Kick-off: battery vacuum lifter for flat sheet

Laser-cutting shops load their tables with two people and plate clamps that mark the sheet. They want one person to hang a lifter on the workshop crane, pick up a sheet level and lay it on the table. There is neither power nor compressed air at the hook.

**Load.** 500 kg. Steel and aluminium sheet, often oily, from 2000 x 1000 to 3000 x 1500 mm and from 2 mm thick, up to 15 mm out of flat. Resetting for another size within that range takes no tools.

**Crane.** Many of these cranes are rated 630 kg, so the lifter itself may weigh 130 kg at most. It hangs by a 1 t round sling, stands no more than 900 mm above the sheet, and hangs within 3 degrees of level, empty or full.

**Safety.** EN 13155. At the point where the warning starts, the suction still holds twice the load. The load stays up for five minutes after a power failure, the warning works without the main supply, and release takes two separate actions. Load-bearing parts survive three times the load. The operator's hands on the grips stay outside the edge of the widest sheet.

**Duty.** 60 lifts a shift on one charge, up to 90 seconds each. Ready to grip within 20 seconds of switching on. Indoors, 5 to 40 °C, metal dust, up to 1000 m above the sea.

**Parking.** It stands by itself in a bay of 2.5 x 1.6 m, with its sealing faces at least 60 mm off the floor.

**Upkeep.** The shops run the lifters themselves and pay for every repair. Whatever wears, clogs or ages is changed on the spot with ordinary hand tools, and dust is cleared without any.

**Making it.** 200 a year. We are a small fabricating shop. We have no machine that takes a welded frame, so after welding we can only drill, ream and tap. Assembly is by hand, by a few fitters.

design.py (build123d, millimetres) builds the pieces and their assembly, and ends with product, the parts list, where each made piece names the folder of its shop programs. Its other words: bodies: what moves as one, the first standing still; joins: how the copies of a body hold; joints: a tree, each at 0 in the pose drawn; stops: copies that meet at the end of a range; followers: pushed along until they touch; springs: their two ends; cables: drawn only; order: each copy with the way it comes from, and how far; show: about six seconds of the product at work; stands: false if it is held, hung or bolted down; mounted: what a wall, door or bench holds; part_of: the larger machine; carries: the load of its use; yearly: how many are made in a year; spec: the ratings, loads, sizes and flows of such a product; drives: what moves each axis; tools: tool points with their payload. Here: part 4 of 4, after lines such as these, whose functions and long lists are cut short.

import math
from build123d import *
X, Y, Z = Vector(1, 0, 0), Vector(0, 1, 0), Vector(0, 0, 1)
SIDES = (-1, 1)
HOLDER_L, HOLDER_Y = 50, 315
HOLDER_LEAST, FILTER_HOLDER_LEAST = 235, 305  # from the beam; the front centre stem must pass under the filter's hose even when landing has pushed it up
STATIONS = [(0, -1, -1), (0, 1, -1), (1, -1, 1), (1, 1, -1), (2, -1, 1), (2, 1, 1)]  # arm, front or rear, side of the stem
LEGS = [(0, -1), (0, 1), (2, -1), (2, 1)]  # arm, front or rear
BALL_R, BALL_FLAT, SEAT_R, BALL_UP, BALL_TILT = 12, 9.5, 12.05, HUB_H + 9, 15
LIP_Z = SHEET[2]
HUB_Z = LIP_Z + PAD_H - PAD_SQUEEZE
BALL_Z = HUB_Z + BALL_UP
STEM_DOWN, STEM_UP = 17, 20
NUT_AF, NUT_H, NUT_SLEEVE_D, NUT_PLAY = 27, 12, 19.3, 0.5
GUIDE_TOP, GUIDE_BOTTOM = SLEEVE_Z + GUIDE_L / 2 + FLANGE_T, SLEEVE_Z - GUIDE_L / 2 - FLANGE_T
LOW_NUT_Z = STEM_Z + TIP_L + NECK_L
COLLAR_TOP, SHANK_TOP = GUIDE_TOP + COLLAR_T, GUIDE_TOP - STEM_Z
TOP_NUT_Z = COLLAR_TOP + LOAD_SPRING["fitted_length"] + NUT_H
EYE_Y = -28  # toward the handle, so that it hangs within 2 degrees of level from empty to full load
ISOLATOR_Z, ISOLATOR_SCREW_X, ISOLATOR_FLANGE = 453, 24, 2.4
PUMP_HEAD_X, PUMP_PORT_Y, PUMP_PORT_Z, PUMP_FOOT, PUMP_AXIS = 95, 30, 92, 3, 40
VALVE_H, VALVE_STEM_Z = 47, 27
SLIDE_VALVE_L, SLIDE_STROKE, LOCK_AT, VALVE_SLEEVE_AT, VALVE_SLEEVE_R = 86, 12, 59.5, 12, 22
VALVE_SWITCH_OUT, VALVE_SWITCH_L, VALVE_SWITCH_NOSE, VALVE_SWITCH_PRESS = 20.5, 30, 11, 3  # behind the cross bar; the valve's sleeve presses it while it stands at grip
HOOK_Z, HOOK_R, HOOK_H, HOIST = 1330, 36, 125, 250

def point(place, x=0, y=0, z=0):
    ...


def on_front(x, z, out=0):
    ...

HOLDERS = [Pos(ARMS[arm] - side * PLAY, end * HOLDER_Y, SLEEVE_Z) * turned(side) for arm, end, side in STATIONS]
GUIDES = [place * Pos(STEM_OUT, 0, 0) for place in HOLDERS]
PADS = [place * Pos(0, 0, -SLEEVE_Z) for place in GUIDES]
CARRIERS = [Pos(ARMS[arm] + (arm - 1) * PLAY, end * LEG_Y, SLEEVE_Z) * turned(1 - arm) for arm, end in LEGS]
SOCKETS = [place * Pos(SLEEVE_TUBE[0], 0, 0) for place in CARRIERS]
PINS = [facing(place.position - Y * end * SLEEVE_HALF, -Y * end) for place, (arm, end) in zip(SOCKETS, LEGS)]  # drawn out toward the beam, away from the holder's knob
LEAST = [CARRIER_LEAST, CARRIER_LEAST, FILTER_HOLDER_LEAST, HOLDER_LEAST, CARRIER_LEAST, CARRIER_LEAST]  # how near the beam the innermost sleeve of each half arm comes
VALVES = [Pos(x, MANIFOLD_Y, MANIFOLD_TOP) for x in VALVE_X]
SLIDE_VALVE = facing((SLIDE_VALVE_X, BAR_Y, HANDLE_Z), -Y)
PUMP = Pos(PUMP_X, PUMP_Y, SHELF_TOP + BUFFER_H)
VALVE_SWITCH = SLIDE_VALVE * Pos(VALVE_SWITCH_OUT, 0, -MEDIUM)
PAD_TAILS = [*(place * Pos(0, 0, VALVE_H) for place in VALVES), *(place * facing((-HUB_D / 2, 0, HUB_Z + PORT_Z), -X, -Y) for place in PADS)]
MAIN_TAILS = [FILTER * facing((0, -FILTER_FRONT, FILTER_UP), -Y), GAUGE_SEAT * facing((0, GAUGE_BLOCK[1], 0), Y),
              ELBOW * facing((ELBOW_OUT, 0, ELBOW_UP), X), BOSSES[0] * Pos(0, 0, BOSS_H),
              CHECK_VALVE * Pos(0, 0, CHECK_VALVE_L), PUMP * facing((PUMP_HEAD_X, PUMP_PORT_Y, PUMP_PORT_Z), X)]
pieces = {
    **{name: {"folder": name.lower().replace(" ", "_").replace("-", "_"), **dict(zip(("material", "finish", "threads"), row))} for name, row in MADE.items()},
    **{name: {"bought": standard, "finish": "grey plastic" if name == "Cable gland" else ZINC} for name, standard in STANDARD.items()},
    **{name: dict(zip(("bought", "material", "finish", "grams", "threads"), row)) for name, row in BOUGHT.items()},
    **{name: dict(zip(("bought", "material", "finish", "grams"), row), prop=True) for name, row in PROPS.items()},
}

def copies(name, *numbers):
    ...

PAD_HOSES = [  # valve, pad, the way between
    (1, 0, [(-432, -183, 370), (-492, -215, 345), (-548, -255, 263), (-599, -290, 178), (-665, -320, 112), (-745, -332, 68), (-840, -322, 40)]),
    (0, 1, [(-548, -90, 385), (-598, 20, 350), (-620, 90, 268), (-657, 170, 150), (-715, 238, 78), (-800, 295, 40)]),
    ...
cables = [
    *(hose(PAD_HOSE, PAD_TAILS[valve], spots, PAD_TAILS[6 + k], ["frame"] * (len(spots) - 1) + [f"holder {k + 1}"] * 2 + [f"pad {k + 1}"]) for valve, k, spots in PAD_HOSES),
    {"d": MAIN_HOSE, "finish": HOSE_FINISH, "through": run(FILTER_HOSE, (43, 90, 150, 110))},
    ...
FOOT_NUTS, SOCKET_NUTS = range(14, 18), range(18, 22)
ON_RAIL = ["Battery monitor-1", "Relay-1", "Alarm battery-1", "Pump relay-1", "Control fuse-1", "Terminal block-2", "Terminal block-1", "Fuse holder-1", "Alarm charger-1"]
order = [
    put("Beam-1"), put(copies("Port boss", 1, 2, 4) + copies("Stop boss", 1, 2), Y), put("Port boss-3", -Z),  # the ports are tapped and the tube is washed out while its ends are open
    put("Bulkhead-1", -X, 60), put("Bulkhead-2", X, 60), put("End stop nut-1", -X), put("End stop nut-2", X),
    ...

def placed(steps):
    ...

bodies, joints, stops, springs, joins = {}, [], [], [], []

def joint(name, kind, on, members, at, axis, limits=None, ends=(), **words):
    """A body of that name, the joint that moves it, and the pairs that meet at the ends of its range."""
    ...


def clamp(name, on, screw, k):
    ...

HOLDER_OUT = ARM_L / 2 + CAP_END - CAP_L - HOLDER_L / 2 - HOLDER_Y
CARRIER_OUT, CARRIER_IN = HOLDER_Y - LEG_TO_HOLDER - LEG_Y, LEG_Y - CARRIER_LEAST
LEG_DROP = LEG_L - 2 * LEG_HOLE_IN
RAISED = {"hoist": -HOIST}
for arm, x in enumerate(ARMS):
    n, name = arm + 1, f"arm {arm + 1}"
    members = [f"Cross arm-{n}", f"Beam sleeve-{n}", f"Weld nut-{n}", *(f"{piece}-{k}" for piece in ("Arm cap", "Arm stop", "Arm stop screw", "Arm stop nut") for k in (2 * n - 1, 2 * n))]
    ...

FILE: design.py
for k, (arm, end, side) in enumerate(STATIONS):
    n, sleeve, lower, upper = k + 1, f"Holder sleeve-{k + 1}", 2 * k + 1, 2 * k + 2
    inner_stop, least, first = f"Arm stop-{n}", LEAST[k], {}
    if (arm, end) in LEGS:  # the leg carrier is slid in ahead of it
        j = LEGS.index((arm, end)) + 1
        inner_stop, least, first = f"Carrier spacer-{j}", HOLDER_LEAST, {f"carrier clamp {j}": 360, f"carrier {j}": -CARRIER_IN}
    joint(f"holder {n}", "slide", f"arm {arm + 1}", [sleeve, f"Stem guide-{n}", f"Weld nut-{n + 3}", *copies("Guide bush", lower, upper), *copies("Bush screw", lower, upper), f"Landing spring-{n}"],
          HOLDERS[k].position, Y * end, [least - HOLDER_Y, HOLDER_OUT], [[sleeve, inner_stop], [sleeve, f"Arm cap-{n}"]], after={f"holder clamp {n}": 360, **first}, holds_by=[f"Star knob-{n + 3}", f"Cross arm-{arm + 1}"])
    clamp(f"holder clamp {n}", f"holder {n}", f"Star knob-{n + 3}", k + 3)
    joint(f"landing {n}", "slide", f"holder {n}", [f"Spring collar-{n}", f"Load spring-{n}"], GUIDES[k].position, Z, [0, STEM_UP],
          [[f"Spring collar-{n}", f"Guide bush-{upper}"], [f"Low spring nut-{n}", f"Guide bush-{lower}"]], after=RAISED)
    joint(f"stem {n}", "slide", f"landing {n}", [f"Stem-{n}", f"Ball-{n}", f"Lock nut-{n}", f"Low spring nut-{n}", f"Top spring nut-{n}"], GUIDES[k].position, Z, [-STEM_DOWN, 0],
          [[f"Top spring nut-{n}", f"Spring collar-{n}"], [f"Stem-{n}", f"Spring collar-{n}"]], after=RAISED)
    joint(f"pad {n}", "ball", f"stem {n}", [*(f"{piece}-{n}" for piece in ("Pad hub", "Ball cap", "Pad", "Pad plate")), *copies("Pad screw", *range(4 * n - 3, 4 * n + 1)), f"Pad hose tail-{n + 6}", f"Pad hose clip-{n + 6}"],
          point(PADS[k], z=BALL_Z), Z, [-BALL_TILT, BALL_TILT], after=RAISED, holds_by="load")
    springs += [{"copy": f"Load spring-{n}", "from": [f"landing {n}", list(point(PADS[k], z=COLLAR_TOP))], "to": [f"stem {n}", list(point(PADS[k], z=TOP_NUT_Z - NUT_H))]},
                {"copy": f"Landing spring-{n}", "from": [f"stem {n}", list(point(PADS[k], z=LOW_NUT_Z + NUT_H))], "to": [f"holder {n}", list(point(PADS[k], z=GUIDE_BOTTOM))]}]
    joins += [[f"Stem guide-{n}", sleeve, "weld"], [f"Weld nut-{n + 3}", sleeve, "weld"], [f"Pad-{n}", f"Pad plate-{n}", "overmould"]]

for j, (arm, end) in enumerate(LEGS, 1):
    n, sleeve, welded = 2 * arm + SIDES.index(end) + 1, f"Carrier sleeve-{j}", [f"Leg socket-{j}", f"Carrier spacer-{j}", f"Weld nut-{j + 9}"]
    joint(f"carrier {j}", "slide", f"arm {arm + 1}", [sleeve, *welded], CARRIERS[j - 1].position, Y * end, [-CARRIER_IN, CARRIER_OUT], [[sleeve, f"Arm stop-{n}"], [f"Carrier spacer-{j}", f"Holder sleeve-{n}"]],
          after={f"carrier clamp {j}": 360}, holds_by=[f"Carrier bolt-{j}", f"Cross arm-{arm + 1}"])
    clamp(f"carrier clamp {j}", f"carrier {j}", f"Carrier bolt-{j}", j + 8)
    joint(f"leg pin {j}", "slide", f"carrier {j}", [f"Leg pin-{j}"], PINS[j - 1].position, -Y * end, [0, 70], comes_out=True)
    joint(f"leg {j}", "slide", f"carrier {j}", [f"Leg-{j}"], SOCKETS[j - 1].position, -Z, [0, LEG_DROP], after={f"leg pin {j}": 70, **RAISED}, comes_out=True, holds_by=[f"Leg pin-{j}", f"Leg-{j}"])
    joins += [[name, sleeve, "weld"] for name in welded]

for n, place in enumerate(VALVES, 1):
    joint(f"ball valve {n}", "hinge", "frame", [f"Valve lever-{n}"], point(place, z=VALVE_STEM_Z), X, [0, 90], holds_by=[f"Valve lever-{n}", f"Ball valve-{n}"])

joint("lock button", "slide", "frame", ["Lock button-1"], point(SLIDE_VALVE, 0, -11, LOCK_AT), Z, [0, 3.2])
joint("slide valve", "slide", "frame", ["Valve sleeve-1"], SLIDE_VALVE.position, -Y, [0, SLIDE_STROKE], after={"lock button": 3.2}, holds_by=["Valve sleeve-1", "Slide valve-1"])  # pulled back, it shuts the beam and vents the pads
joint("valve switch", "slide", "frame", ["Switch plunger-1"], VALVE_SWITCH.position, -Y, [0, VALVE_SWITCH_PRESS])
joint("isolator", "hinge", "frame", ["Isolator knob-1"], on_front(0, ISOLATOR_Z).position, -Y, [0, 90], holds_by=["Isolator knob-1", "Isolator plate-1"])
joint("pump", "hinge", "frame", ["Pump rotor-1"], point(PUMP, z=PUMP_AXIS), X)
joint("sheet", "slide", "frame", ["Sheet-1", "Charging plug-1"], (0, 0, 0), -Z, [0, HOIST], loose=True)  # vacuum holds the sheet, and the plug only lies on it
moving = {name for members in bodies.values() for name in members} | {"Crane hook-1", "Hook block-1"}
bodies = {"crane": ["Hook block-1"], "hook": ["Crane hook-1"], "frame": [name for name in placed(order) if name not in moving], **bodies}
joints = [{"name": "swivel", "type": "hinge", "on": "crane", "moves": "hook", "at": [0, EYE_Y, HOOK_Z + HOOK_H], "axis": [0, 0, 1]},
          {"name": "hoist", "type": "cord", "on": "hook", "moves": "frame", "at": [0, EYE_Y, HOOK_Z - 12], "axis": [0, 0, -1], "range": [-HOIST, 0], "hosted": True, "holds_by": "load"},  # the crane's rope and brake do this, not the sling
          *joints]

joins += [  # welds are MAG fillets, airtight on the beam and the manifold
    *([name, "Beam-1", "weld"] for name in copies("Bulkhead", 1, 2) + copies("Port boss", 1, 2, 3, 4) + copies("Stop boss", 1, 2) + copies("End stop nut", 1, 2)), *([plug, "Beam-1", "press"] for plug in copies("Beam plug", 1, 2)),
    *([name, cheek, "weld"] for cheek in ("Left cheek-1", "Right cheek-1") for name in ("Head roof-1", "Lifting eye-1", "Head floor-1")), ["Lifting eye-1", "Head roof-1", "weld"],
    ["Head foot-1", "Left cheek-1", "weld"], ["Head foot-2", "Right cheek-1", "weld"], *([cap, "Manifold-1", "weld"] for cap in copies("Manifold cap", 1, 2)),
    ["Handle socket-1", "Left cheek-1", "weld"], ["Handle socket-2", "Right cheek-1", "weld"],
    *([f"Weld nut-{n}", f"{seat}-{k // 2 + 1}", "weld"] for seat, nuts in (("Head foot", FOOT_NUTS), ("Handle socket", SOCKET_NUTS)) for k, n in enumerate(nuts)),
    *([name, "Handle loop-1", "weld"] for name in ("Cross bar-1", "Tray-1", "Grip post-1", "Grip post-2")), ["Tray-1", "Cross bar-1", "weld"],
    *([f"Grip-{n}", f"Grip post-{n}", "press"] for n in (1, 2)), *([plug, "Handle loop-1", "press"] for plug in copies("Tube plug", 1, 2)),
    *([f"Clinch nut-{n}", sheet, "press"] for n, sheet in enumerate(["Front cover-1"] * 4 + ["Rear cover-1"] * 4 + ["Shelf-1"] * 6 + copies("Battery strap", 1, 2), 1)),
    *([name, "DIN rail-1", "snap"] for name in ON_RAIL),
    *([f"{kind} hose clip-{n + 1}", f"{kind} hose tail-{n + 1}", "clamp"] for kind, tails in (("Pad", PAD_TAILS), ("Main", MAIN_TAILS)) for n in range(len(tails))),  # the hose lies between them
    ["Display clip-1", "Vacuum display-1", "clamp"], *([f"{a}-{n}", f"{b}-{n}", "glue"] for a, b in (("Battery pad", "Battery strap"), ("Legend card", "Legend holder")) for n in (1, 2)),  # both are self-adhesive
    *([f"Battery-{n}", "Head floor-1", "rests"] for n in (1, 2)),  # they are also gripped by the foam in their straps, and shut in by the shelf's legs
    *(["Sensing pipe-1", union, "crimp"] for union in ("Throttle union-1", "Floor union-1")),  # the cutting rings bite into it
    *([tie, "Handle loop-1", "tie"] for tie in copies("Cable tie", 1, 2)), ["Crane handset-1", "Tray-1", "rests"],
]


def each(name, count, value):
    return {f"{name} {n}": value for n in range(1, count + 1)}


show = [
    {"light": True, "seconds": 0.3},
    {"move": {"pump": 1440, "hoist": -HOIST, "sheet": 8, **each("stem", 6, -8)}, "seconds": 1.2},
    {"move": {"swivel": 20}, "seconds": 0.7},
    {"move": {"swivel": 0, "hoist": 0, "sheet": 0, **each("stem", 6, 0)}, "seconds": 1.2},
    {"move": {"lock button": 3.2}, "seconds": 0.2},
    {"move": {"slide valve": SLIDE_STROKE}, "seconds": 0.3},
    {"move": {"hoist": -HOIST, "sheet": HOIST, **each("arm clamp", 3, 360), **each("holder clamp", 6, 360), **each("carrier clamp", 4, 360), **each("leg pin", 4, 70)}, "seconds": 0.9},
    {"move": {"arm 1": -250, "arm 2": 60, "arm 3": -250, **each("leg", 4, LEG_DROP)}, "seconds": 1},
    {"move": {**each("leg pin", 4, 0), **each("carrier", 4, -CARRIER_IN)}, "seconds": 0.4},
    {"move": {**each("holder", 6, -70), "holder 3": -8, **each("ball valve", 6, 90), **{f"pad {n}.tilt": 10 for n in range(1, 7)}}, "seconds": 0.7},
]

product = {
    "name": "Battery vacuum sheet lifter, six pads, 500 kg",
    "yearly": 200,
    "pieces": pieces, "bodies": bodies, "joins": joins, "joints": joints, "stops": stops, "springs": springs, "cables": cables, "order": order, "show": show,
    "followers": [{"joint": "valve switch", "between": ["Switch plunger-1", "Valve sleeve-1"], "toward": 1}],
    "stands": False, "mounted": ["Hook block-1"], "part_of": "overhead crane",
    "drives": [{"joint": "pump", "by": ["Vacuum pump-1", "Pump rotor-1"], "rated": 0.22, "peak": 0.8, "speed": 18000}],  # the only motor: 3000 rpm
    "tools": [{"on": "Beam-1", "at": [0, 0, LIP_Z], "payload_kg": 500}],
    "carries": [{"on": copies("Pad hub", *range(1, 7)), "newtons": 4905}],
    "spec": {"grams": 110000,
             "volts": 12, "watts": 95,
             "flows": [{"of": "air", "bar": 0.8, "in": list(point(PADS[k], z=HUB_Z + 2)), "out": list(point(MAIN_TAILS[5])), "bore": 5,  # from pad to pump, 0.8 bar below the atmosphere
                        "open": {f"ball valve {valve + 1}": 0, "slide valve": 0}, "shut": {f"ball valve {valve + 1}": 90}} for valve, k, spots in PAD_HOSES]},
}
